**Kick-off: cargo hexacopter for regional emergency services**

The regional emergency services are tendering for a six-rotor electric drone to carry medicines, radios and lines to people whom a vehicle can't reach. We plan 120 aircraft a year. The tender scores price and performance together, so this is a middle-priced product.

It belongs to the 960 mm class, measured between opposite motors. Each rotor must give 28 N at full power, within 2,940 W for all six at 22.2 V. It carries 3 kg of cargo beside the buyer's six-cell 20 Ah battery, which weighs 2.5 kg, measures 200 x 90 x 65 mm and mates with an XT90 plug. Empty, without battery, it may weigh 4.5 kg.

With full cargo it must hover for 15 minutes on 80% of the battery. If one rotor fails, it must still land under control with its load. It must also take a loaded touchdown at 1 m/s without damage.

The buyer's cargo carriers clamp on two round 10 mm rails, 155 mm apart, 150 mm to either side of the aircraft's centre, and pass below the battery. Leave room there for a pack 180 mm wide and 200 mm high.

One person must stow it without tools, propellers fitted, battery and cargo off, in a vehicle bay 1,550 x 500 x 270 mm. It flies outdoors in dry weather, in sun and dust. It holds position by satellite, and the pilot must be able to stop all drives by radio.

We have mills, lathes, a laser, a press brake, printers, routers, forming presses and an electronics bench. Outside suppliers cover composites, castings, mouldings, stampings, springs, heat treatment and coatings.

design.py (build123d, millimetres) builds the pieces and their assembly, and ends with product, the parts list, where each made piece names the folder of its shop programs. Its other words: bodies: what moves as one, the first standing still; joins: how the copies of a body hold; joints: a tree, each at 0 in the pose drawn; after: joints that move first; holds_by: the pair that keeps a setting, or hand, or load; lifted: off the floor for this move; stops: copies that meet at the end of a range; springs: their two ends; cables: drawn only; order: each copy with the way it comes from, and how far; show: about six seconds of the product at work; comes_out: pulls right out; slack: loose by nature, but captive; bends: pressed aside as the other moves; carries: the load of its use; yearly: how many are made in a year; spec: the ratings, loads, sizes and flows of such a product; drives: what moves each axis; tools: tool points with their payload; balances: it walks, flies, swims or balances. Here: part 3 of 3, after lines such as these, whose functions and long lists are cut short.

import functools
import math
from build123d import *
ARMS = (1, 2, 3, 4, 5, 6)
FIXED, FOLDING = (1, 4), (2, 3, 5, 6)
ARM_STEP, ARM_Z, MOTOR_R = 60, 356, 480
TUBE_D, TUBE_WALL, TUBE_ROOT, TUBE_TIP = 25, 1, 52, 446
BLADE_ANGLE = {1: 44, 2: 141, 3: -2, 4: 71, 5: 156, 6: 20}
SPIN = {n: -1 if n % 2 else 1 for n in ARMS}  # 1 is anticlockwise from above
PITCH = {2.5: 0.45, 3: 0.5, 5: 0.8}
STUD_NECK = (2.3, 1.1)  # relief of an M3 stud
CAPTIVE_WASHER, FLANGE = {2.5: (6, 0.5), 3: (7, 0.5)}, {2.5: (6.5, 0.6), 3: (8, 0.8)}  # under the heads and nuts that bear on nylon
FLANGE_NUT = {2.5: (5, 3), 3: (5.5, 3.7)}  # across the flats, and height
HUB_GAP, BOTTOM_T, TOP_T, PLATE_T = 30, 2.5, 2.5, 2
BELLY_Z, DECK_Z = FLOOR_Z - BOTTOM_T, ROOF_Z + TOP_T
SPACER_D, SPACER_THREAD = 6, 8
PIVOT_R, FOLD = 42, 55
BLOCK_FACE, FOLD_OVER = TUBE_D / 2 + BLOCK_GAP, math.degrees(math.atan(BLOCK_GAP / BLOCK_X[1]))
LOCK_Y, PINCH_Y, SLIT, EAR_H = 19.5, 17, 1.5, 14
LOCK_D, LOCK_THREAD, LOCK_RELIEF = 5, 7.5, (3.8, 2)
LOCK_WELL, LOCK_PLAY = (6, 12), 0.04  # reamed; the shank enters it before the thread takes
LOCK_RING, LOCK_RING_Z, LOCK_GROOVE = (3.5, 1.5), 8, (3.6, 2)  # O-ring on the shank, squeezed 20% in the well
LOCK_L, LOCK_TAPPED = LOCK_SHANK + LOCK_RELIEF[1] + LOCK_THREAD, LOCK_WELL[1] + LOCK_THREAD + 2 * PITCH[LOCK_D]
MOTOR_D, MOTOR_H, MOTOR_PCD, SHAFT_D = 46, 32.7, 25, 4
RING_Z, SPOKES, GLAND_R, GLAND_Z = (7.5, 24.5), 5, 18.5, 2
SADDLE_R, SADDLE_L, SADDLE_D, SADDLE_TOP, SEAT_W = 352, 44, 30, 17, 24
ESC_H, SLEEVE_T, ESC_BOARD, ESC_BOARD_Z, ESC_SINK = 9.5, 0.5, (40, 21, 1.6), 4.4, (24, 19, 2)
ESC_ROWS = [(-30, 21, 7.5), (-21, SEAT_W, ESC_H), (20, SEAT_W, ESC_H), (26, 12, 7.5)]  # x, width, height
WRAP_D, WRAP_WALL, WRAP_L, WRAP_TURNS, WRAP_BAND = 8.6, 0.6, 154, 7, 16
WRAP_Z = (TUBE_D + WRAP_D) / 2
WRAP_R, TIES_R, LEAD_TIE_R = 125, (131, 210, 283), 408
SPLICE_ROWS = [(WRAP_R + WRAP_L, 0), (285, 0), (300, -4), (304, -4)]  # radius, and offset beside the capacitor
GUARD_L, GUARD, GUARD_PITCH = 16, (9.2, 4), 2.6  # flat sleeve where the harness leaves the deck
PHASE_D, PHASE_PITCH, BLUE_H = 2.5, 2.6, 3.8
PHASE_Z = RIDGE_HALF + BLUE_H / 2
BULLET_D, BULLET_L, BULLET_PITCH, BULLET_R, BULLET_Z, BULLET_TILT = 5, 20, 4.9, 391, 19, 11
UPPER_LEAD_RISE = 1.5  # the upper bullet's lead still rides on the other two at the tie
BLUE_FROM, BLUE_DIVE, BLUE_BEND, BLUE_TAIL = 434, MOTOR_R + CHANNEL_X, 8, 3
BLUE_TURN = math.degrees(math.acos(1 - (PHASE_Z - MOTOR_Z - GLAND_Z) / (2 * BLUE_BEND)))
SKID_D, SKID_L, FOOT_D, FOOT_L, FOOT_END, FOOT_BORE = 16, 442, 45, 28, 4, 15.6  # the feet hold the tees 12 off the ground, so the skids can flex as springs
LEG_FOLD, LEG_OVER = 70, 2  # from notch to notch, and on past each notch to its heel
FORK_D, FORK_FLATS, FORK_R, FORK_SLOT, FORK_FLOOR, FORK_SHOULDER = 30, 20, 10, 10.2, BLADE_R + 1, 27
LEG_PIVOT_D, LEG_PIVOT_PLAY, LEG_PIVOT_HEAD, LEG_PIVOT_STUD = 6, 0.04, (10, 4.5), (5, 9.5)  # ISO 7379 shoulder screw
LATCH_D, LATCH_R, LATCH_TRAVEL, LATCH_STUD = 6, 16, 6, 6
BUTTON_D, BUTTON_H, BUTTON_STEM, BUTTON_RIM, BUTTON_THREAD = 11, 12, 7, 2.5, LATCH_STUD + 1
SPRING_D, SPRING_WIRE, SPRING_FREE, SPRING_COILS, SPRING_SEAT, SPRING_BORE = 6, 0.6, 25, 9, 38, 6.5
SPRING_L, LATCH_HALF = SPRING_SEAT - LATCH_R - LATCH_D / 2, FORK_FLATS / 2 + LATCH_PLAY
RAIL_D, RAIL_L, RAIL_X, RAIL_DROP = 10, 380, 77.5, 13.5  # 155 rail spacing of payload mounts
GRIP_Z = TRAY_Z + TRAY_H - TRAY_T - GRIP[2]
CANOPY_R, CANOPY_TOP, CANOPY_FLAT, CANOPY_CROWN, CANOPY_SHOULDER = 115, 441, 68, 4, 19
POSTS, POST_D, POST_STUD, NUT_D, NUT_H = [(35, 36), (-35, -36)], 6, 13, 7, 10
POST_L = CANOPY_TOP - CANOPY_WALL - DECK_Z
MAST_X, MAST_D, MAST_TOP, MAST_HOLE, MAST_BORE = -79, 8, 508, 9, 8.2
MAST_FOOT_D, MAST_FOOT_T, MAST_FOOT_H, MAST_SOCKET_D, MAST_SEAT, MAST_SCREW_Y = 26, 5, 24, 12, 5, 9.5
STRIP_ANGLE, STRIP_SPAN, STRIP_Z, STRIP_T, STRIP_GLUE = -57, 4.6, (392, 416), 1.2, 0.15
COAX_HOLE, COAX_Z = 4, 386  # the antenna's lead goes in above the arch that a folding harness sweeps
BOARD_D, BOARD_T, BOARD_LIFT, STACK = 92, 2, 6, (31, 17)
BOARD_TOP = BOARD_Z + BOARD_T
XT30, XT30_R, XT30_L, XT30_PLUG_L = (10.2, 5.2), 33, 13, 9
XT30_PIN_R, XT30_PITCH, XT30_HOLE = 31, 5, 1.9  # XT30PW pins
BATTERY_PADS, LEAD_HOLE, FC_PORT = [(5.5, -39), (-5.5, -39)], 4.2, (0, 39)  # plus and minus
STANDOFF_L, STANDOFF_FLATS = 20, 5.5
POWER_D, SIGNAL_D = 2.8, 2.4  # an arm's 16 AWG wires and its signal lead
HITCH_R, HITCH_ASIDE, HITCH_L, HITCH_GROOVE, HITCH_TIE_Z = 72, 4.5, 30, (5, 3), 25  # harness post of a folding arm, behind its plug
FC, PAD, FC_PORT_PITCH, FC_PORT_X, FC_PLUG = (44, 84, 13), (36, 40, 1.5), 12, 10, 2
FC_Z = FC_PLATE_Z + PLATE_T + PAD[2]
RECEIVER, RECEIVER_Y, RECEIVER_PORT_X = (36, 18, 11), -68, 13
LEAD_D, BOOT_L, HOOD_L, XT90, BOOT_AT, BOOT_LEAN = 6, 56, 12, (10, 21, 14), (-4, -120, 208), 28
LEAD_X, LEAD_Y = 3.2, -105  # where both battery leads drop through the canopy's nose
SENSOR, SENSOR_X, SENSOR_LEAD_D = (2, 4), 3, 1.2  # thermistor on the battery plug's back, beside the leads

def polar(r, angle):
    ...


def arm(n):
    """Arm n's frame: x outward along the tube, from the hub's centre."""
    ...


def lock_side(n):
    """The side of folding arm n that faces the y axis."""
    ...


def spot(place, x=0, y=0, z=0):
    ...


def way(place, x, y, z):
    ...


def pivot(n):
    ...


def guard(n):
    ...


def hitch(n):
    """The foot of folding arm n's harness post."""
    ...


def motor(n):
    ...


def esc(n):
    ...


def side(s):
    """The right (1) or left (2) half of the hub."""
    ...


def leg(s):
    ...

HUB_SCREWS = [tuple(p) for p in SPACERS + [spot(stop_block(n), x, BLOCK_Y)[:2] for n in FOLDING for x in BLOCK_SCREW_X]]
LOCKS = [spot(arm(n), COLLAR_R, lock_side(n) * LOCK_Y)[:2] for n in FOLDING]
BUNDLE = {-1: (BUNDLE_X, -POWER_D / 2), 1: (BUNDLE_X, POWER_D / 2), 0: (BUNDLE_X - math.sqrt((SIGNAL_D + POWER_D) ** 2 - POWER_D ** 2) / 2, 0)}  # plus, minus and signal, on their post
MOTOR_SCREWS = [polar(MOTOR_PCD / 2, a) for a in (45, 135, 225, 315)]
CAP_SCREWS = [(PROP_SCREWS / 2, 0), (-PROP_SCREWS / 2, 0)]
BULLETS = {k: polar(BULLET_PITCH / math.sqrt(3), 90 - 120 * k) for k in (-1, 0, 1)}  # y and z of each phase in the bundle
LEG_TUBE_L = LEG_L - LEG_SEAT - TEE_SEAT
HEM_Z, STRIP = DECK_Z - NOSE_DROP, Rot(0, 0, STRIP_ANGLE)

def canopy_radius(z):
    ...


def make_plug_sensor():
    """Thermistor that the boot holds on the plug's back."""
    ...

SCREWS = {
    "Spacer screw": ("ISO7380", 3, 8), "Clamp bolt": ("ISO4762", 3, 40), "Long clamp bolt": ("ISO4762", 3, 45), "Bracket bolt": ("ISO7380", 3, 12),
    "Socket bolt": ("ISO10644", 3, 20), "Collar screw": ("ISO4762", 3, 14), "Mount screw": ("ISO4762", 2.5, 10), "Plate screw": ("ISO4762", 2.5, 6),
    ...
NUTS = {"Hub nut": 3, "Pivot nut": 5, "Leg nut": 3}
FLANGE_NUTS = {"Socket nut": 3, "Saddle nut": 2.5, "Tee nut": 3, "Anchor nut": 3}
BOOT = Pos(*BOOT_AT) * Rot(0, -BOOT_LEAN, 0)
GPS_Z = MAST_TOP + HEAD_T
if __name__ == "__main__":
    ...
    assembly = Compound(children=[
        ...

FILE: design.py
        BOOT * Pos(SENSOR_X, 0, -BOOT_L - HOOD_L / 2) * make_plug_sensor(),  # Plug sensor-1
    ])


# ---------------------------------------------------------------- the product
UP, DOWN = [0, 0, 1], [0, 0, -1]
LAMINATE = "phenolic laminate"
SHEET = "aluminium 7075-T6"
ALLOY, STRONG_ALLOY, STEEL, NYLON = "aluminium 6061-T6", "aluminium 7075-T6", "alloy steel 42CrMo4", "PA12"  # the steel is bought hardened and tempered
CARBON, BLACK, ORANGE, OLIVE, YELLOW = "#29292b plastic", "#1b1b1d anodised aluminium", "#f2790f anodised aluminium", "#68734f plastic", "#e3c229 plastic"
GRAPHITE = "#29292b anodised aluminium"
MOTOR = "brushless outrunner motor 4114, 380 rpm/V, 22.2 V 500 W"
ESC = "brushless speed controller 40 A, 22.2 V, sleeved"
BATTERY_PLUG = "XT90 battery plug 22.2 V 90 A with thermistor, in its heat-shrink boot"
MOTOR_FIXED, MOTOR_MOVING = ("Motor base", "Motor stator", "Motor winding"), ("Motor shaft", "Motor circlip", "Motor magnets", "Motor bell")
ESC_PARTS = ("ESC sleeve", "ESC board", "ESC heat plate", "ESC capacitor")


def made(folder, material, finish, **more):
    return {"folder": folder, "material": material, "finish": finish, **more}


def bought(name, finish, grams, **more):
    return {"bought": name, "finish": finish, "grams": grams, **more}


def carbon(d, length, grams):
    """Stock tube of 70 GPa and 600 MPa, which its supplier cuts to length, cross-drills and notches, sealing the cut edges."""
    return bought(f"roll-wrapped carbon fibre tube {d} x {d - 2 * TUBE_WALL}, {length:g} long", CARBON, grams, material="carbon fibre")


def thread(male, d, start, end):
    return {"male": male, "d": d, "pitch": PITCH[d], "from": list(start), "to": list(end)}


def screw_piece(name, standard, d, length):
    finish = "stainless steel" if name in ("Propeller screw", "Plate screw") else "blackened steel"
    if standard != "ISO10644":
        return {"bought": f"{standard} M{d}x{length}", "finish": finish}
    across, thick = CAPTIVE_WASHER[d]
    return {"bought": f"socket cap screw M{d}x{length} with captive washer {across} x {thick}, ISO 10644", "finish": finish, "material": "bolt steel 23MnB4",
            "threads": [thread(True, d, (0, 0, 0), (0, 0, thick - length))]}


def flange_nut_piece(d):
    return {"bought": f"flange nut M{d}, smooth flange {FLANGE[d][0]}", "finish": "blackened steel", "material": "cold-heading steel C10C",
            "threads": [thread(False, d, (0, 0, 0), (0, 0, FLANGE_NUT[d][1]))]}


def of(name, k, each=1):
    """The copies of a piece in its k-th set."""
    return [f"{name}-{(k - 1) * each + i + 1}" for i in range(each)]


def one(name, k):
    return f"{name}-{k}"


def folding(n):
    return FOLDING.index(n) + 1


def coloured(name, n):
    return one(f"Orange {name}", FIXED.index(n) + 1) if n in FIXED else one(f"Black {name}", folding(n))


def propeller_of(n):
    return one("Clockwise propeller" if SPIN[n] < 0 else "Anticlockwise propeller", (n + 1) // 2)


def carrier(n):
    return "frame" if n in FIXED else f"arm {n}"


def pins(n):
    """Arm n's pins, each with what it passes through besides the tube."""
    found = {one("Arm pin", n): [coloured("motor mount", n), coloured("mount cap", n)], one("Arm pin", 16 + n): [one("Saddle", n), one("Saddle strap", n)]}
    if n in FIXED:
        return {**found, one("Arm pin", 6 + n): [one("Root clamp", 2 * FIXED.index(n) + k) for k in (1, 5)]}
    return {**found, one("Arm pin", 6 + n): [one("Root socket", folding(n))], one("Arm pin", 12 + folding(n)): [one("Lock collar", folding(n))]}


def put(copies, source=None, travel=30):
    step = {"put": [copies] if isinstance(copies, str) else copies}
    return {**step, "from": source, "travel": travel} if source else step


def laid(copies, how):
    return {"put": copies, "in_place": how}

def arm_steps(n):
    inward, (mount_pin, saddle_pin, *root_pins) = way(arm(n), -1, 0, 0), pins(n)
    root = [] if n in FIXED else [
        put(one("Lock collar", folding(n)), inward, 60), put(one("Root socket", folding(n)), inward), put(root_pins, UP, 35),
        put(one("Collar screw", folding(n)), UP), put(one("Socket bolt", folding(n)), DOWN), put(one("Socket nut", folding(n)), UP)]
    return [
        put(one("Arm tube", n)), *root,
        put(coloured("motor mount", n), UP), put(coloured("mount cap", n), DOWN), put(mount_pin, UP, 35), put(of("Mount screw", n, 4), UP),
        put(one("Motor plate", n), UP), put(of("Plate screw", n, 4), UP),
        put([one(p, n) for p in MOTOR_FIXED + MOTOR_MOVING] + of("Bearing outer ring", n, 2) + of("Bearing inner ring", n, 2), UP), put(of("Motor screw", n, 4), DOWN),
        put(one("Saddle", n), UP), put(one("Saddle strap", n), DOWN), put(saddle_pin, UP, 35), put(of("Saddle bolt", n, 4), UP), put(of("Saddle nut", n, 4), DOWN),
        put([one(p, n) for p in ESC_PARTS], UP), laid(of("ESC tie", n, 2), "tied"),
        laid(of("Phase sleeve", n), "threaded"), put(one("Phase plug", n), UP), laid(of("Lead tie", n) + of("Motor tie", n), "tied"),
        laid(of("Harness sleeve", n) + of("Splice sleeve", n), "threaded"), laid(of("Spiral wrap", n), "wound"), laid(of("Arm tie", n, 3), "tied")]


def leg_steps(s):
    axis = lambda *v: way(leg(s), *v)
    caps, buttons = of("Skid cap", s, 2), of("Latch button", s, 2)
    return [
        put(one("Leg socket", s)), put(one("Latch spring", s), axis(0, 0, 1), 50), put(one("Latch pin", s), axis(0, -1, 0), 40),
        put(buttons[0], axis(0, 1, 0)), put(buttons[1], axis(0, -1, 0)),
        put(one("Leg tube", s), axis(0, 0, -1), 50), put(one("Leg bolt", s), axis(0, 1, 0), 45), put(one("Leg nut", s), axis(0, -1, 0)),
        put(one("Tee", s), axis(0, 0, -1)), put(one("Skid", s), axis(0, 1, 0), SKID_L), put(one("Skid pin", s), axis(1, 0, 0)),
        put(of("Tee cross bolt", s) + of("Tee bolt", s, 2), axis(1, 0, 0), 45), put(of("Tee nut", s, 3), axis(-1, 0, 0)),
        put(caps[0], axis(0, -1, 0)), put(caps[1], axis(0, 1, 0))]


RAIL_HANGERS = {1: (5, 8, 1, 4), 2: (6, 7, 2, 3)}


def rail_steps(s):
    ends = [[0, 1, 0], [0, -1, 0]] * 2
    return [put(one("Rail", s)), *[step for k, end in zip(RAIL_HANGERS[s], ends) for step in (
        {"group": f"hanger {k}", "steps": [put(one("Rail hanger", k)), put(one("Grommet", k), end, 12)]}, put(f"@hanger {k}", end, RAIL_L / 2))]]


def cable(d, finish, *stations):
    """Each station: body, frame, point and direction in that frame."""
    return {"d": d, "finish": finish, "through": [[body, spot(place, *point), [round(v, 4) for v in Vector(way(place, *toward)).normalized()]] for body, place, point, toward in stations]}


OUT, HUB = (1, 0, 0), Pos()
PORT_Z = FC_Z + FC[2] / 2
RED, DARK, WHITE = "#e8341a rubber", "black rubber", "#e6e0cf rubber"


def along_arm(n, lane, y, z, esc_y):
    """A wire through its lane of the harness sleeve and the spiral wrap to the speed controller."""
    body, board = carrier(n), SADDLE_TOP + ESC_BOARD_Z + ESC_BOARD[2] / 2
    return [(body, guard(n), (x, lane * GUARD_PITCH, 0), OUT) for x in (0, GUARD_L)] + [(body, arm(n), point, OUT) for point in (
        (WRAP_R + 8, y, z), (WRAP_R + WRAP_L / 2, y, z), *[(r, y + aside, z) for r, aside in SPLICE_ROWS[1:3]],
        (SADDLE_R + ESC_ROWS[0][0] - 2, esc_y, board), (SADDLE_R - ESC_BOARD[0] / 2, esc_y, board))]


# A folding arm's wires, by their lane toward the fold: places (along the arm, toward the fold, above the deck) and directions
TO_POST = {-1: [((63.5, -1, 14), (0.7, 0.4, 0.6))], 1: [((64.5, 4.5, 14.5), (0.6, 0.3, 0.7))],
           0: [((39, 24.5, 36.5), (0.4, 0, -0.9)), ((50.5, 19.5, 20), (0.6, -0.4, -0.7)), ((62, 8, 16.5), (0.6, -0.6, 0.5))]}
LOOP_CROWN = {-1: ((65, 23.5, 50.5), (0.4, 0.9, -0.1)), 1: ((62.5, 27, 48.5), (0.2, 1, -0.2)), 0: ((62.5, 26, 51.5), (0.5, 0.8, -0.1))}
LOOP_FALL = {-1: [((85.5, 14.5, 9.5), (-0.1, -0.7, -0.7)), ((88.5, 7, 4), (0.7, -0.8, -0.3))],
             1: [((85, 20.5, 9), (0, -0.7, -0.8)), ((90.5, 11, 3), (0.9, -0.7, -0.1))],
             0: [((88.5, 20.5, 13), (-0.1, -0.9, -1.1)), ((90, 9, 5), (0.6, -0.7, -0.4))]}


def service_loop(n, lane):
    """Up the post and through its tie, which is the hub's grip on the wire; then in a free loop of 110, as long folded as spread, down to the harness sleeve."""
    swing, deck = -lock_side(n), arm(n) * Pos(0, 0, DECK_Z - ARM_Z)
    on = lambda body, stations: [(body, deck, *[(x, swing * y, z) for x, y, z in station]) for station in stations]
    side_lane, tie = lane * swing, ("frame", hitch(n), (*BUNDLE[lane], HITCH_TIE_Z), UP)
    return [*on("frame", TO_POST[side_lane]), tie, *on("frame", [LOOP_CROWN[side_lane]]), *on(carrier(n), LOOP_FALL[side_lane])]


def arm_cables(n):
    """Plus leaves each XT30 plug on its square side, minus on its keyed side. A fixed arm's wires part round the mast's place."""
    body, plug_z = carrier(n), BOARD_TOP + XT30[1] / 2 - ARM_Z
    wires = []
    for s, colour, esc_y in ((-1, "#7a1a10 rubber", -8.3), (1, DARK, -2.6)):
        bow = [("frame", arm(n), (-MAST_X, 9 * s, plug_z + 3), OUT)] if n in FIXED else service_loop(n, s)
        wires.append(cable(POWER_D, colour, ("frame", arm(n), (XT30_R + XT30_L + XT30_PLUG_L, XT30_PITCH / 2 * s, plug_z), OUT), *bow,
                           *along_arm(n, s, 1.5 * s, WRAP_Z - 1, esc_y)))
    sx, sy = (1 if n in (1, 2, 6) else -1), {1: 0, 4: 0, 2: 1, 3: 1, 5: -1, 6: -1}[n]
    fall = [(body, arm(n), (-MAST_X, 9, plug_z + 12), (1, 0, -0.7))] if n in FIXED else service_loop(n, 0)
    wires.append(cable(SIGNAL_D, WHITE, ("frame", HUB, (sx * (FC[0] / 2 + FC_PLUG), sy * FC_PORT_PITCH, PORT_Z), (sx, 0, 0)), *fall, *along_arm(n, 0, 0, WRAP_Z + 1.7, -5.45)))
    bullet = arm(n) * Pos(BULLET_R, 0, BULLET_Z) * Rot(0, BULLET_TILT, 0)
    dive = arm(n) * Pos(BLUE_DIVE, 0, PHASE_Z - BLUE_BEND) * Rot(0, BLUE_TURN, 0)
    level = BLUE_DIVE + 2 * polar(BLUE_BEND, BLUE_TURN)[1] - MOTOR_R
    for k, colour in ((-1, RED), (0, RED), (1, DARK)):
        y, pad_z = k * PHASE_PITCH, ESC_BOARD_Z + (0 if k else ESC_BOARD[2])
        tied = ((LEAD_TIE_R, y, PHASE_Z), OUT) if k else ((LEAD_TIE_R, y, PHASE_Z + UPPER_LEAD_RISE), (1, 0, -0.3))
        wires.append(cable(PHASE_D, colour, (body, esc(n), (ESC_BOARD[0] / 2, y, pad_z), OUT), (body, bullet, (-BULLET_L / 2, *BULLETS[k]), OUT)))
        wires.append(cable(PHASE_D, DARK, (body, bullet, (BULLET_L / 2, *BULLETS[k]), OUT), (body, arm(n), *tied), *[(body, arm(n), (r, y, PHASE_Z), OUT) for r in (BLUE_FROM, BLUE_DIVE)],
                           (body, dive, (0, y, BLUE_BEND), OUT), *[(body, motor(n), (x, y, GLAND_Z), OUT) for x in (level, -GLAND_R)]))
    return wires


def battery_lead(pad, colour, s):
    fall = (0, 0, -1)
    return cable(LEAD_D, colour, *[("frame", HUB, point, toward) for point, toward in (
        ((*pad, BOARD_TOP), (0, 0, 1)), ((4.5 * s, -62, BOARD_TOP + 23), (0, -1, 0)), ((LEAD_X * s, -82, BOARD_TOP + 23), (0, -1, 0)), ((LEAD_X * s, LEAD_Y, BOARD_TOP), fall),
        ((LEAD_X * s, LEAD_Y, ARM_Z + 4), fall), ((3 * s - 7, -113 - s, 315), (-0.22, -0.12, -1)), ((2.5 * s - 13, -118 - 2 * s, 258), fall))],
        ("battery plug", BOOT, (0, -3.1 * s, 0), fall), ("battery plug", BOOT, (0, -3.1 * s, -BOOT_L - HOOD_L / 2 - 3), fall))


def sensor_lead():
    """From the power board, along the crease between the battery leads, to the thermistor on the plug's back."""
    fall, crease, arch = (0, 0, -1), LEAD_Y + 2, BOARD_TOP + 16.5
    return cable(SENSOR_LEAD_D, DARK, *[("frame", HUB, point, toward) for point, toward in (
        ((0, -43.5, BOARD_TOP), (0, 0, 1)), ((0, -62, arch), (0, -1, 0)), ((0, -82, arch), (0, -1, 0)), ((0, crease, BOARD_TOP), fall),
        ((0, crease, ARM_Z + 4), fall), ((-6.2, -110.5, 315), (-0.22, -0.12, -1)), ((-11, -115.5, 258), fall))],
        *[("battery plug", BOOT, (SENSOR_X, 0, z), fall) for z in (0, SENSOR[1] / 2 - BOOT_L - HOOD_L / 2)])


def frame_cable(d, finish, *stations):
    return cable(d, finish, *[("frame", HUB, point, toward) for point, toward in stations])


UNSCREWED = 360 * math.ceil(LOCK_L / PITCH[LOCK_D])


def parked(n):
    """The turn that lays propeller n along its arm."""
    return (SPIN[n] * (ARM_STEP * (n - 1) - BLADE_ANGLE[n])) % 180


TURNS, THRUST = 8 * 360, 28
product = {
    "name": "Hexacopter 960",
    "yearly": 120,
    "pieces": {
        "Bottom plate": made("bottom_plate", SHEET, GRAPHITE),
        "Top plate": made("top_plate", SHEET, GRAPHITE),
        "Spacer": made("spacer", STRONG_ALLOY, BLACK),
        "Stop block": made("stop_block", ALLOY, BLACK),
        "Root clamp": made("root_clamp", ALLOY, BLACK),
        "Root socket": made("root_socket", NYLON, "black plastic"),
        "Lock collar": made("lock_collar", ALLOY, BLACK, threads=[thread(False, LOCK_D, *[(0, LOCK_Y, HUB_GAP / 2 - deep) for deep in (LOCK_WELL[1], LOCK_TAPPED)]),
                                                                   thread(False, 3, *[(0, -PINCH_Y, -z / 2) for z in (SLIT, EAR_H)])]),
        "Lock screw": made("lock_screw", STEEL, "blackened steel", threads=[thread(True, LOCK_D, (0, 0, LOCK_THREAD - LOCK_L), (0, 0, -LOCK_L))]),
        "Orange motor mount": made("motor_mount", ALLOY, ORANGE),
        "Black motor mount": made("motor_mount", ALLOY, BLACK),
        "Orange mount cap": made("mount_cap", ALLOY, ORANGE),
        "Black mount cap": made("mount_cap", ALLOY, BLACK),
        "Motor plate": made("motor_plate", SHEET, GRAPHITE),
        "Propeller cap": made("propeller_cap", ALLOY, BLACK),
        "Saddle": made("saddle", NYLON, OLIVE),
        "Saddle strap": made("saddle_strap", NYLON, OLIVE),
        "Leg bracket": made("leg_bracket", STRONG_ALLOY, BLACK),
        "Leg socket": made("leg_socket", STRONG_ALLOY, BLACK),
        "Latch pin": made("latch_pin", STEEL, "zinc steel", threads=[thread(True, 3, (0, 0, s * (LATCH_HALF + STUD_NECK[1])), (0, 0, s * (LATCH_HALF + LATCH_STUD))) for s in (1, -1)]),
        "Latch button": made("latch_button", ALLOY, BLACK, threads=[thread(False, 3, (0, 0, 0), (0, 0, BUTTON_THREAD))]),
        "Latch spring": made("latch_spring", "stainless steel 304", "stainless steel"),
        "Tee": made("tee", NYLON, "black plastic"),
        "Skid cap": made("skid_cap", "rubber EPDM", "black rubber"),
        "Rail hanger": made("rail_hanger", ALLOY, BLACK),
        "Battery tray": made("battery_tray", "aluminium 5052-H32", GRAPHITE),
        "Canopy": made("canopy", "ASA", "#335f24 plastic"),
        "Canopy post": made("canopy_post", STRONG_ALLOY, "aluminium", threads=[thread(True, 3, (0, 0, POST_L + STUD_NECK[1]), (0, 0, POST_L + POST_STUD))]),
        "Canopy nut": made("canopy_nut", ALLOY, BLACK, threads=[thread(False, 3, (0, 0, 0), (0, 0, NUT_H))]),
        "Mast foot": made("mast_foot", ALLOY, BLACK),
        "Mast head": made("mast_head", ALLOY, BLACK),
        "Power board": made("power_board", "FR4", "green plastic"),
        "Lead anchor": made("lead_anchor", NYLON, "black plastic"),
        "Harness post": made("harness_post", ALLOY, BLACK),
        "Controller plate": made("controller_plate", LAMINATE, CARBON),
        "Arm tube": carbon(TUBE_D, TUBE_TIP - TUBE_ROOT, 46),
        "Leg tube": carbon(TUBE_D, LEG_TUBE_L, 31),
        "Skid": carbon(SKID_D, SKID_L, 32),
        "Rail": carbon(RAIL_D, RAIL_L, 17),
        "Mast": carbon(MAST_D, MAST_TOP - DECK_Z - MAST_SEAT, 4.4),
        "Arm pin": bought("coiled spring pin ISO 8750 2.5 x 28", "stainless steel", 0.6, material="stainless spring steel 301"),
        "Skid pin": bought("coiled spring pin ISO 8750 2.5 x 20", "stainless steel", 0.4, material="stainless spring steel 301"),
        "Lock spring": bought("disc spring washer DIN 2093 12 x 6.2 x 0.5", "blackened steel", 0.3, material="spring steel", flexible=True),
        "Lock ring": {"bought": f"ORING {LOCK_RING[0]}x{LOCK_RING[1]}", "finish": "black rubber", "material": "rubber EPDM"},
        "Leg pivot": bought("shoulder screw ISO 7379 6 x 20, M5", "blackened steel", 8, material=STEEL,
                            threads=[thread(True, LEG_PIVOT_STUD[0], (0, 0, -FORK_FLATS), (0, 0, -FORK_FLATS - LEG_PIVOT_STUD[1]))]),
        "Motor base": bought(MOTOR, BLACK, 17, material=ALLOY, threads=[thread(False, 3, (x, y, 0), (x, y, 5)) for x, y in MOTOR_SCREWS]),
        "Motor stator": bought(MOTOR, "steel", 54, material="electrical steel M270-35A"),
        "Motor winding": bought(MOTOR, "copper", 32, material="copper"),
        "Bearing outer ring": bought(MOTOR, "steel", 0.7, material="bearing steel 100Cr6"),
        "Bearing inner ring": bought(MOTOR, "steel", 0.3, material="bearing steel 100Cr6"),
        "Motor shaft": bought(MOTOR, "steel", 4, material="stainless steel 420"),
        "Motor circlip": bought(MOTOR, "blackened steel", 0.1, material="spring steel"),
        "Motor magnets": bought(MOTOR, "#1b1b1d paint", 29, material="mild steel S235"),
        "Motor bell": bought(MOTOR, BLACK, 10, material=ALLOY, threads=[thread(False, 3, (x, y, MOTOR_H), (x, y, 26)) for x, y in CAP_SCREWS]),
        "Clockwise propeller": bought("carbon propeller 16 x 5.5, clockwise", "#343436 plastic", 25),
        "Anticlockwise propeller": bought("carbon propeller 16 x 5.5, anticlockwise", "#343436 plastic", 25),
        "ESC sleeve": bought(ESC, "black plastic", 3),
        "ESC board": bought(ESC, "green plastic", 17),
        "ESC heat plate": bought(ESC, "#d9d9d6 paint", 3, material=ALLOY),
        "ESC capacitor": bought(ESC, "aluminium", 5),
        "ESC tie": bought("nylon cable tie 2.5 x 100", "black plastic", 0.3, material="PA6", flexible=True),
        "Arm tie": bought("nylon cable tie 2.5 x 150", "black plastic", 0.4, material="PA6", flexible=True),
        "Lead tie": bought("nylon cable tie 2.5 x 120", "black plastic", 0.4, material="PA6", flexible=True),
        "Motor tie": bought("nylon cable tie 2.5 x 60", "black plastic", 0.2, material="PA6", flexible=True),
        "Harness sleeve": bought("heat-shrink sleeve 9 mm", "black plastic", 0.2, material="HDPE", flexible=True),
        "Harness tie": bought("nylon cable tie 2.5 x 60", "black plastic", 0.2, material="PA6", flexible=True),
        "Splice sleeve": bought("heat-shrink sleeve 10 mm", "#c4c4c0 plastic", 0.3, material="HDPE", flexible=True),
        "Spiral wrap": bought("spiral cable wrap 8 mm", "black plastic", 2, material="HDPE", flexible=True),
        "Phase plug": bought("three 3.5 mm bullet connectors 40 A, sleeved", YELLOW, 5),
        "Phase sleeve": bought("heat-shrink sleeve 6 mm", "#2470d8 plastic", 0.2, material="HDPE", flexible=True),
        "Arm socket": bought("XT30 board socket 30 A", YELLOW, 1.5),
        "Arm plug": bought("XT30 plug 30 A", YELLOW, 1.5),
        "Lead boot": bought(BATTERY_PLUG, "black plastic", 2),
        "Battery plug": bought(BATTERY_PLUG, "#e8bd4a plastic", 8),
        "Plug sensor": bought(BATTERY_PLUG, "black plastic", 0.1),
        "Grommet": bought("rubber grommet 9.5 x 14 x 6", "black rubber", 1.1, material="rubber"),
        "Battery strap": bought("hook-and-loop battery strap 20 x 400", "black fabric", 6, material="fabric"),
        "Grip strip": bought("self-adhesive rubber strip 20 x 1.5", "black rubber", 4.7, material="rubber EPDM"),
        "GPS antenna": bought("satellite receiver with compass, 5 V 0.5 W", "#2e2d30 plastic", 32),
        "Strip antenna": bought("adhesive strip antenna 2.4 GHz with MMCX socket", "black plastic", 1),
        "Flight controller": bought("flight controller with gyroscopes, accelerometers and barometer, 5 V 2.5 W", "#55585c plastic", 40),
        "Receiver": bought("radio receiver 2.4 GHz, 5 V 0.5 W", "black plastic", 12),
        "Controller pad": bought("double-sided foam pad 36 x 40", "grey foam", 1, material="foam"),
        "Board spacer": bought("nylon spacer M3 x 6, tapped", "white plastic", 0.2, material="PA6", threads=[thread(False, 3, (0, 0, 0), (0, 0, BOARD_LIFT))]),
        "Standoff": bought("hexagon standoff M3 x 20, tapped at both ends", BLACK, 1.2, material=ALLOY,
                           threads=[thread(False, 3, (0, 0, z), (0, 0, abs(z - SPACER_THREAD))) for z in (0, STANDOFF_L)]),
        "Friction washer": bought("rubber washer 3 x 7 x 1", "black rubber", 0.05, material="rubber EPDM"),
        "Fold pad": bought("self-adhesive rubber bumper 8 x 2.2", "black rubber", 0.2, material="rubber"),
        "Anchor tie": bought("nylon cable tie 3.6 x 100", "black plastic", 0.4, material="PA6", flexible=True),
        "Damper": bought("hollow damper ball 15 x 10, silicone of 30 Shore A", "#2470d8 rubber", 0.7, material="silicone"),
        # Screws in tapped holes, plain and flange nuts, standoffs and latch buttons are set with medium thread locker; the other nuts have nylon rings.
        # Screws that clamp a carbon tube in metal get 0.6 N m (M3) or 0.3 N m (M2.5): 125 MPa round its wall at most.
        # On nylon they get 0.2 N m (M3, 330 N) or 0.12 N m (M2.5, 240 N): 11 MPa under the washer and 9 under the flange. A pin or a bolt through the tube places each such clamp.
        **{name: screw_piece(name, *size) for name, size in SCREWS.items()},
        **{name: {"bought": f"ISO10511 M{d}", "finish": "blackened steel"} for name, d in NUTS.items()},
        **{name: flange_nut_piece(d) for name, d in FLANGE_NUTS.items()},
        "Clamp nut": {"bought": "ISO4032 M3", "finish": "blackened steel"},
    },
    "bodies": {
        "frame": ["Bottom plate-1", "Top plate-1"],
        **{f"arm {n}": [one(p, n) for p in ("Arm tube", "Motor plate", "Saddle", "Saddle strap", "Spiral wrap", "Lead tie", "Phase plug", "Phase sleeve", *MOTOR_FIXED, *ESC_PARTS)]
           + [one("Motor tie", n), one("Harness sleeve", n), one("Splice sleeve", n), *pins(n)]
           + [one(p, folding(n)) for p in ("Root socket", "Socket bolt", "Socket nut", "Lock collar", "Collar screw", "Black motor mount", "Black mount cap")]
           + [c for p in ("Mount screw", "Plate screw", "Motor screw", "Saddle bolt", "Saddle nut") for c in of(p, n, 4)]
           + of("Bearing outer ring", n, 2) + of("ESC tie", n, 2) + of("Arm tie", n, 3) for n in FOLDING},
        **{f"rotor {n}": [one(p, n) for p in (*MOTOR_MOVING, "Propeller cap")] + [propeller_of(n)] + of("Bearing inner ring", n, 2) + of("Propeller screw", n, 2) for n in ARMS},
        **{f"lock {n}": [one(p, folding(n)) for p in ("Lock screw", "Lock spring", "Lock ring")] for n in FOLDING},
        **{f"leg {s}": [one(p, s) for p in ("Leg socket", "Leg pivot", "Pivot nut", "Leg tube", "Leg bolt", "Leg nut", "Tee", "Tee cross bolt", "Skid", "Skid pin", "Latch spring")]
           + of("Tee bolt", s, 2) + of("Skid cap", s, 2) + of("Tee nut", s, 3) for s in (1, 2)},
        **{f"latch {s}": [one("Latch pin", s), *of("Latch button", s, 2)] for s in (1, 2)},
        "battery plug": ["Lead boot-1", "Battery plug-1", "Plug sensor-1"],
    },
    "joins": [
        *[[one("Root clamp", k), one("Arm tube", FIXED[(k - 1) // 2 % 2]), "clamp"] for k in range(1, 9)],
        *[[one(p, folding(n)), one("Arm tube", n), "clamp"] for n in FOLDING for p in ("Root socket", "Lock collar")],
        *[[c, one("Arm tube", n), "clamp"] for n in ARMS for c in (coloured("motor mount", n), coloured("mount cap", n), one("Saddle", n), one("Saddle strap", n))],
        *[[pin, c, "press"] for n in ARMS for pin, through in pins(n).items() for c in (one("Arm tube", n), *through)],
        *[[one("Motor tie", n), one(p, n), "tie"] for n in ARMS for p in ("Phase sleeve", "Motor plate")],
        *[[c, one(p, n), "tie"] for n in ARMS for c in of("ESC tie", n, 2) for p in ("ESC sleeve", "Saddle")],
        *[[c, one(p, n), "tie"] for n in ARMS for c, cover in zip(of("Arm tie", n, 3), ("Spiral wrap", "Spiral wrap", "Splice sleeve")) for p in (cover, "Arm tube")],
        *[[one("Harness tie", k), one("Harness post", k), "tie"] for k in range(1, 5)],
        *[[one("Lead tie", n), one("Arm tube", n), "tie"] for n in ARMS],
        *[[one("Arm socket", n), "Power board-1", "solder"] for n in ARMS],
        *[[one("Arm plug", n), one("Arm socket", n), "press"] for n in ARMS],  # held by its split contact pins
        ["Anchor tie-1", "Lead anchor-1", "tie"],
        *[[c, "Bottom plate-1", "glue"] for c in of("Fold pad", 1, 4)],
        *[[one("Leg tube", s), one("Leg socket", s), "glue"] for s in (1, 2)],
        *[[one("Tee", s), one(p, s), "clamp"] for s in (1, 2) for p in ("Leg tube", "Skid")],
        *[[one("Skid pin", s), one(p, s), "press"] for s in (1, 2) for p in ("Tee", "Skid")],
        *[[c, plate, "snap"] for c in of("Damper", 1, 4) for plate in of("Controller plate", 1, 2)],
        *[[c, "Battery tray-1", "glue"] for c in of("Grip strip", 1, 2)],
        *[[c, "Battery tray-1", "tie"] for c in of("Battery strap", 1, 2)],  # closed by hook and loop
        *[[c, one("Skid", s), "press"] for s in (1, 2) for c in of("Skid cap", s, 2)],
        *[[one("Grommet", k), one("Rail", s), "press"] for s in (1, 2) for k in RAIL_HANGERS[s]],
        *[[one("Grommet", k), one("Rail hanger", k), "snap"] for k in range(1, 9)],
        ["Mast-1", "Mast foot-1", "glue"], ["Strip antenna-1", "Canopy-1", "glue"],
        ["GPS antenna-1", "Mast head-1", "glue"], ["Receiver-1", "Top plate-1", "glue"],  # double-sided tape, which peels off
        ["Controller pad-1", "Controller plate-1", "glue"], ["Flight controller-1", "Controller pad-1", "glue"],
    ],
    "joints": [
        *[{"name": f"lock {n}", "type": "screw", "on": f"arm {n}", "moves": f"lock {n}", "at": [*LOCKS[folding(n) - 1], DECK_Z], "axis": UP, "pitch": PITCH[LOCK_D],
           "range": [0, UNSCREWED], "comes_out": True} for n in FOLDING],
        *[{"name": f"fold {n}", "type": "hinge", "on": "frame", "moves": f"arm {n}", "at": spot(pivot(n)), "axis": [0, 0, -lock_side(n)], "range": [-FOLD_OVER, FOLD],
           "after": {f"lock {n}": UNSCREWED, **{f"rotor {m}": parked(m) for m in (n, 1 if n in (2, 6) else 4)}},
           "holds_by": [one("Lock screw", folding(n)), "Top plate-1"]} for n in FOLDING],  # spread; folded, the friction of its pad holds it
        *[{"name": f"rotor {n}", "type": "hinge", "on": carrier(n), "moves": f"rotor {n}", "at": spot(motor(n)), "axis": [0, 0, SPIN[n]]} for n in ARMS],
        *[{"name": f"leg {s}", "type": "hinge", "on": "frame", "moves": f"leg {s}", "at": spot(leg(s)), "axis": way(side(s), 0, -1, 0), "range": [-LEG_OVER, LEG_FOLD + LEG_OVER],
           "after": {f"latch {s}": LATCH_TRAVEL}, "holds_by": [one("Latch pin", s), one("Leg bracket", s)], "lifted": True} for s in (1, 2)],
        *[{"name": f"latch {s}", "type": "slide", "on": f"leg {s}", "moves": f"latch {s}", "at": spot(leg(s), 0, 0, -LATCH_R), "axis": way(leg(s), 0, 0, -1),
           "range": [0, LATCH_TRAVEL]} for s in (1, 2)],
        {"name": "battery plug", "type": "ball", "on": "frame", "moves": "battery plug", "at": spot(BOOT), "axis": way(BOOT, 0, 0, 1), "slack": True},  # hangs on two limp leads
    ],
    "stops": [
        *[{"joint": f"fold {n}", "at": at, "between": [one("Arm tube", n), stop]} for n in FOLDING for at, stop in ((-FOLD_OVER, one("Stop block", folding(n))), (FOLD, one("Spacer", 2 * folding(n))))],
        *[{"joint": f"leg {s}", "at": at, "between": [one("Leg socket", s), one("Leg bracket", s)]} for s in (1, 2) for at in (-LEG_OVER, LEG_FOLD + LEG_OVER)],
        *[{"joint": f"latch {s}", "at": at, "between": [one("Latch pin", s), one(p, s)]} for s in (1, 2) for at, p in ((0, "Leg bracket"), (LATCH_TRAVEL, "Leg socket"))],
    ],
    "bends": [[one("Fold pad", k), one("Lock collar", k)] for k in range(1, 5)],
    "springs": [{"copy": one("Latch spring", s), "from": [f"leg {s}", spot(leg(s), 0, 0, -SPRING_SEAT)], "to": [f"latch {s}", spot(leg(s), 0, 0, SPRING_L - SPRING_SEAT)]} for s in (1, 2)],
    # Direct drive at 0.025 N m/A and 0.09 ohm. Hovering with battery and cargo, 9.3 kg, takes 15.2 N and 0.32 N m a rotor.
    #   Rated: 0.4 N m takes 16 A, loses 23 W in the winding (some 55 K in the propeller's wash) and lifts 19 N at 5,800 rpm.
    #   Peak: 0.58 N m takes 23 A at 20.5 V, 490 W, and lifts 28 N at 7,000 rpm. With one rotor out, four carry the full load at 23 N each.
    "drives": [{"joint": f"rotor {n}", "by": [one("Motor stator", n), one("Motor magnets", n)], "rated": 0.4, "peak": 0.58, "speed": 42000, "brake": False} for n in ARMS],
    # The cargo's carrier clamps on both ends of both rails and passes under the battery, so it is centred and the battery slides out above it.
    "tools": [{"on": "Battery tray-1", "at": [0, 0, GRIP_Z], "payload_kg": 5.5}],  # 2.5 kg of battery on the tray and 3 kg of cargo on the rails
    "balances": True,
    "carries": [{"on": ["Battery tray-1"], "newtons": 25}, {"on": ["Rail-1", "Rail-2"], "newtons": 30}],
    # Rail 22.2 V, 30 A hovering, 54 A with cargo, 138 A with all six drives at their peak: six-cell battery (the operator's, strapped under the tray) > XT90 plug > two 8 AWG leads > power board.
    #   Six 30 A fuses and XT30 sockets > two 16 AWG wires each, 23 A peak > speed controller, 40 A > three phase leads and bullets > motor. No brakes or encoders.
    #   The flight controller reads the shunts at 18.75 mV/A, to 176 A. It lets the sum pass the plug's 90 A for 2 s at most, which warms the contacts by 12 K,
    #   and then holds it to 90 A: 21.6 N on each rotor, 2.1 times the weight without cargo. Board and leads bear the full 138 A.
    #   No main fuse, which would drop the aircraft: a fault blows its own branch, and the flight controller lands on low volts.
    # Rail 5 V, 0.7 A: 2 A fuse and converter on the power board > seven-core lead, with the volt, ampere and plug temperature signals > flight controller.
    #   Flight controller > six white signal leads > speed controllers; > satellite lead > receiver and compass on the mast; > radio lead > receiver > coax > strip antenna.
    # Stop: the radio's disarm switch stops all six drives, and pulling the XT90 plug cuts the supply. The aircraft has no stop button.
    "cables": [
        battery_lead(BATTERY_PADS[0], RED, 1), battery_lead(BATTERY_PADS[1], DARK, -1), sensor_lead(),
        *[wire for n in ARMS for wire in arm_cables(n)],
        frame_cable(2.6, DARK, ((*FC_PORT, BOARD_TOP), UP), ((5, 60, PORT_Z - 15), (0.1, 0.2, 1)), ((FC_PORT_X, FC[1] / 2 + FC_PLUG, PORT_Z), (0, -1, 0))),
        *[frame_cable(1.3, colour, ((RECEIVER_PORT_X + x, RECEIVER_Y, DECK_Z + RECEIVER[2] + 3), UP), ((RECEIVER_PORT_X + x, RECEIVER_Y, PORT_Z - 13), UP),
                      ((FC_PORT_X + x, -FC[1] / 2 - FC_PLUG, PORT_Z), (0, 1, 0))) for x, colour in ((-1.4, DARK), (0, RED), (1.4, WHITE))],
        # The coax loops under the canopy's roof, well above the harness; the loop lets the canopy lift until a finger reaches the receiver's MMCX plug.
        cable(1.2, "grey rubber", *[("frame", HUB, point, toward) for point, toward in (
              ((RECEIVER_PORT_X, RECEIVER_Y - 6, DECK_Z + RECEIVER[2]), UP), ((22, -64, 424), (0.6, 0.5, 0.6)), ((58, -18, 432), (0.7, 0.7, 0)), ((88, -22, 430), (0.4, -1, -0.1)))],
              *[("frame", STRIP, point, toward) for point, toward in (((104, 4, 412), (0.1, -0.3, -1)), ((106, 0, COAX_Z + 6), DOWN), ((CANOPY_R - 2, 0, COAX_Z - 0.5), OUT),
                                                                      ((CANOPY_R + 2, 0, COAX_Z + 3.5), UP), ((canopy_radius(STRIP_Z[0] + 5) + STRIP_T, 0, STRIP_Z[0] + 5), (-0.5, 0, 1)))]),
        # The satellite lead comes up between the top plate and the canopy's rim, in the gap that a folded arm leaves beside the fixed one.
        frame_cable(3, DARK, ((-76, 17, GPS_Z), DOWN), ((-76, 9, 484), DOWN), ((-69, 12, 459), DOWN), ((-84, 13, 445), (-1, 0, -0.15)), ((-108, 4, 438), (-1, -0.4, -0.45)),
                    ((-130, -10, 418), (-0.6, -0.5, -1)), ((-138, -21, 388), (0.1, -0.15, -1)), ((-133, -23, 370), (0.5, 0, -1)), ((-120, -23, 362), OUT), ((-108.4, -23, DECK_Z - 1), UP),
                    ((-100, -23, 405), (0.5, 0, 1)), ((-62, -40, 427), (1, -0.8, 0.1)), ((-24, -60, PORT_Z + 3), (1, 0, -0.15)), ((-FC_PORT_X, -FC[1] / 2 - FC_PLUG, PORT_Z), (0, 1, 0))),
    ],
    "order": [
        put("Bottom plate-1"), put(of("Fold pad", 1, 4), UP), put(of("Spacer", 1, 8) + of("Stop block", 1, 4), UP), put(of("Spacer screw", 1, len(HUB_SCREWS)), DOWN),
        put(of("Leg bracket", 1, 2), DOWN), put(of("Bracket bolt", 1, 4), UP), put(of("Hub nut", 1, 4), DOWN),
        *[step for s in (1, 2) for step in ({"group": f"rail {s}", "steps": rail_steps(s)}, put(f"@rail {s}", DOWN, 50))],
        put(of("Hanger screw", 1, 8), UP), put(of("Root clamp", 1, 4), UP),
        *[step for n in FIXED + FOLDING for step in ({"group": f"arm {n}", "steps": arm_steps(n)}, put(f"@arm {n}", UP, 50))],
        put(of("Root clamp", 2, 4), UP), put([one("Arm pin", 6 + n) for n in FIXED], UP, 35),
        {"group": "deck", "steps": [put("Top plate-1"), put(["Mast foot-1", "Lead anchor-1", *of("Canopy post", 1, 2), *of("Harness post", 1, 4), *of("Board spacer", 1, 4)], UP),
                                    put(of("Deck screw", 1, 8) + of("Board screw", 1, 4) + of("Anchor bolt", 1, 2), DOWN), put(of("Anchor nut", 1, 2), UP), put("Mast-1", UP)]},
        put("@deck", UP), put(of("Spacer screw", 2, len(HUB_SCREWS)), UP), put(of("Clamp bolt", 1, 4) + of("Long clamp bolt", 1, 4), UP, 55), put(of("Hub nut", 2, 4) + of("Clamp nut", 1, 4), DOWN),
        *[step for k in range(1, 5) for step in (
            {"group": f"lock {k}", "steps": [put(one("Lock screw", k)), put(one("Lock spring", k), DOWN), put(one("Lock ring", k), DOWN)]}, put(f"@lock {k}", UP))],
        *[step for s in (1, 2) for step in ({"group": f"leg {s}", "steps": leg_steps(s)}, put(f"@leg {s}", way(leg(s), 0, 0, -1), 40))],
        put(of("Leg pivot", 1, 2), [0, -1, 0], 35), put(of("Pivot nut", 1, 2), [0, 1, 0], 12),
        {"group": "board", "steps": [put("Power board-1"), put(of("Arm socket", 1, 6), UP)]}, put("@board", UP, 70),
        *[put(one("Arm plug", n), way(arm(n), 1, 0, 0), 8) for n in ARMS],
        put(["Lead boot-1", "Battery plug-1", "Plug sensor-1"], DOWN), laid(["Anchor tie-1", *of("Harness tie", 1, 4)], "tied"), put(of("Standoff", 1, 4), UP),
        {"group": "damper base", "steps": [put("Controller plate-2"), put(of("Damper", 1, 4), UP)]}, put("@damper base", UP), put(of("Damper screw", 1, 4), UP), put("Controller plate-1", UP),
        put("Controller pad-1", UP), put("Flight controller-1", UP), put("Receiver-1", UP),
        {"group": "tray", "steps": [put("Battery tray-1"), put(of("Grip strip", 1, 2), DOWN), laid(of("Battery strap", 1, 2), "threaded")]}, put("@tray", DOWN), put(of("Tray screw", 1, 8), DOWN),
        put("Canopy-1", UP, 150), put(of("Friction washer", 1, 2), UP), put(of("Canopy nut", 1, 2), UP), put("Strip antenna-1", way(STRIP, 1, 0, 0)),
        put("Mast head-1", UP), put("Head screw-1", [1, 0, 0]), put("GPS antenna-1", UP),
        put([propeller_of(n) for n in ARMS], UP), put(of("Propeller cap", 1, 6), UP), put(of("Propeller screw", 1, 12), UP),
    ],
    "show": [
        {"move": {f"rotor {n}": TURNS + parked(n) for n in ARMS}, "seconds": 3.5, "steady": True},
        {"move": {**{f"lock {n}": UNSCREWED for n in FOLDING}, **{f"latch {s}": LATCH_TRAVEL for s in (1, 2)}}, "seconds": 0.6},
        {"move": {**{f"fold {n}": FOLD for n in FOLDING}, **{f"leg {s}": LEG_FOLD for s in (1, 2)}}, "seconds": 1.4},
        {"move": {**{f"fold {n}": 0 for n in FOLDING}, **{f"leg {s}": 0 for s in (1, 2)}}, "seconds": 1.2},
        {"move": {**{f"lock {n}": 0 for n in FOLDING}, **{f"latch {s}": 0 for s in (1, 2)}}, "seconds": 0.5},
    ],
    "spec": {"grams": 3500, "volts": 22.2, "watts": 2940, "loads": [{"on": one("Motor plate", n), "newtons": THRUST, "way": UP} for n in (1, 2)]},
}
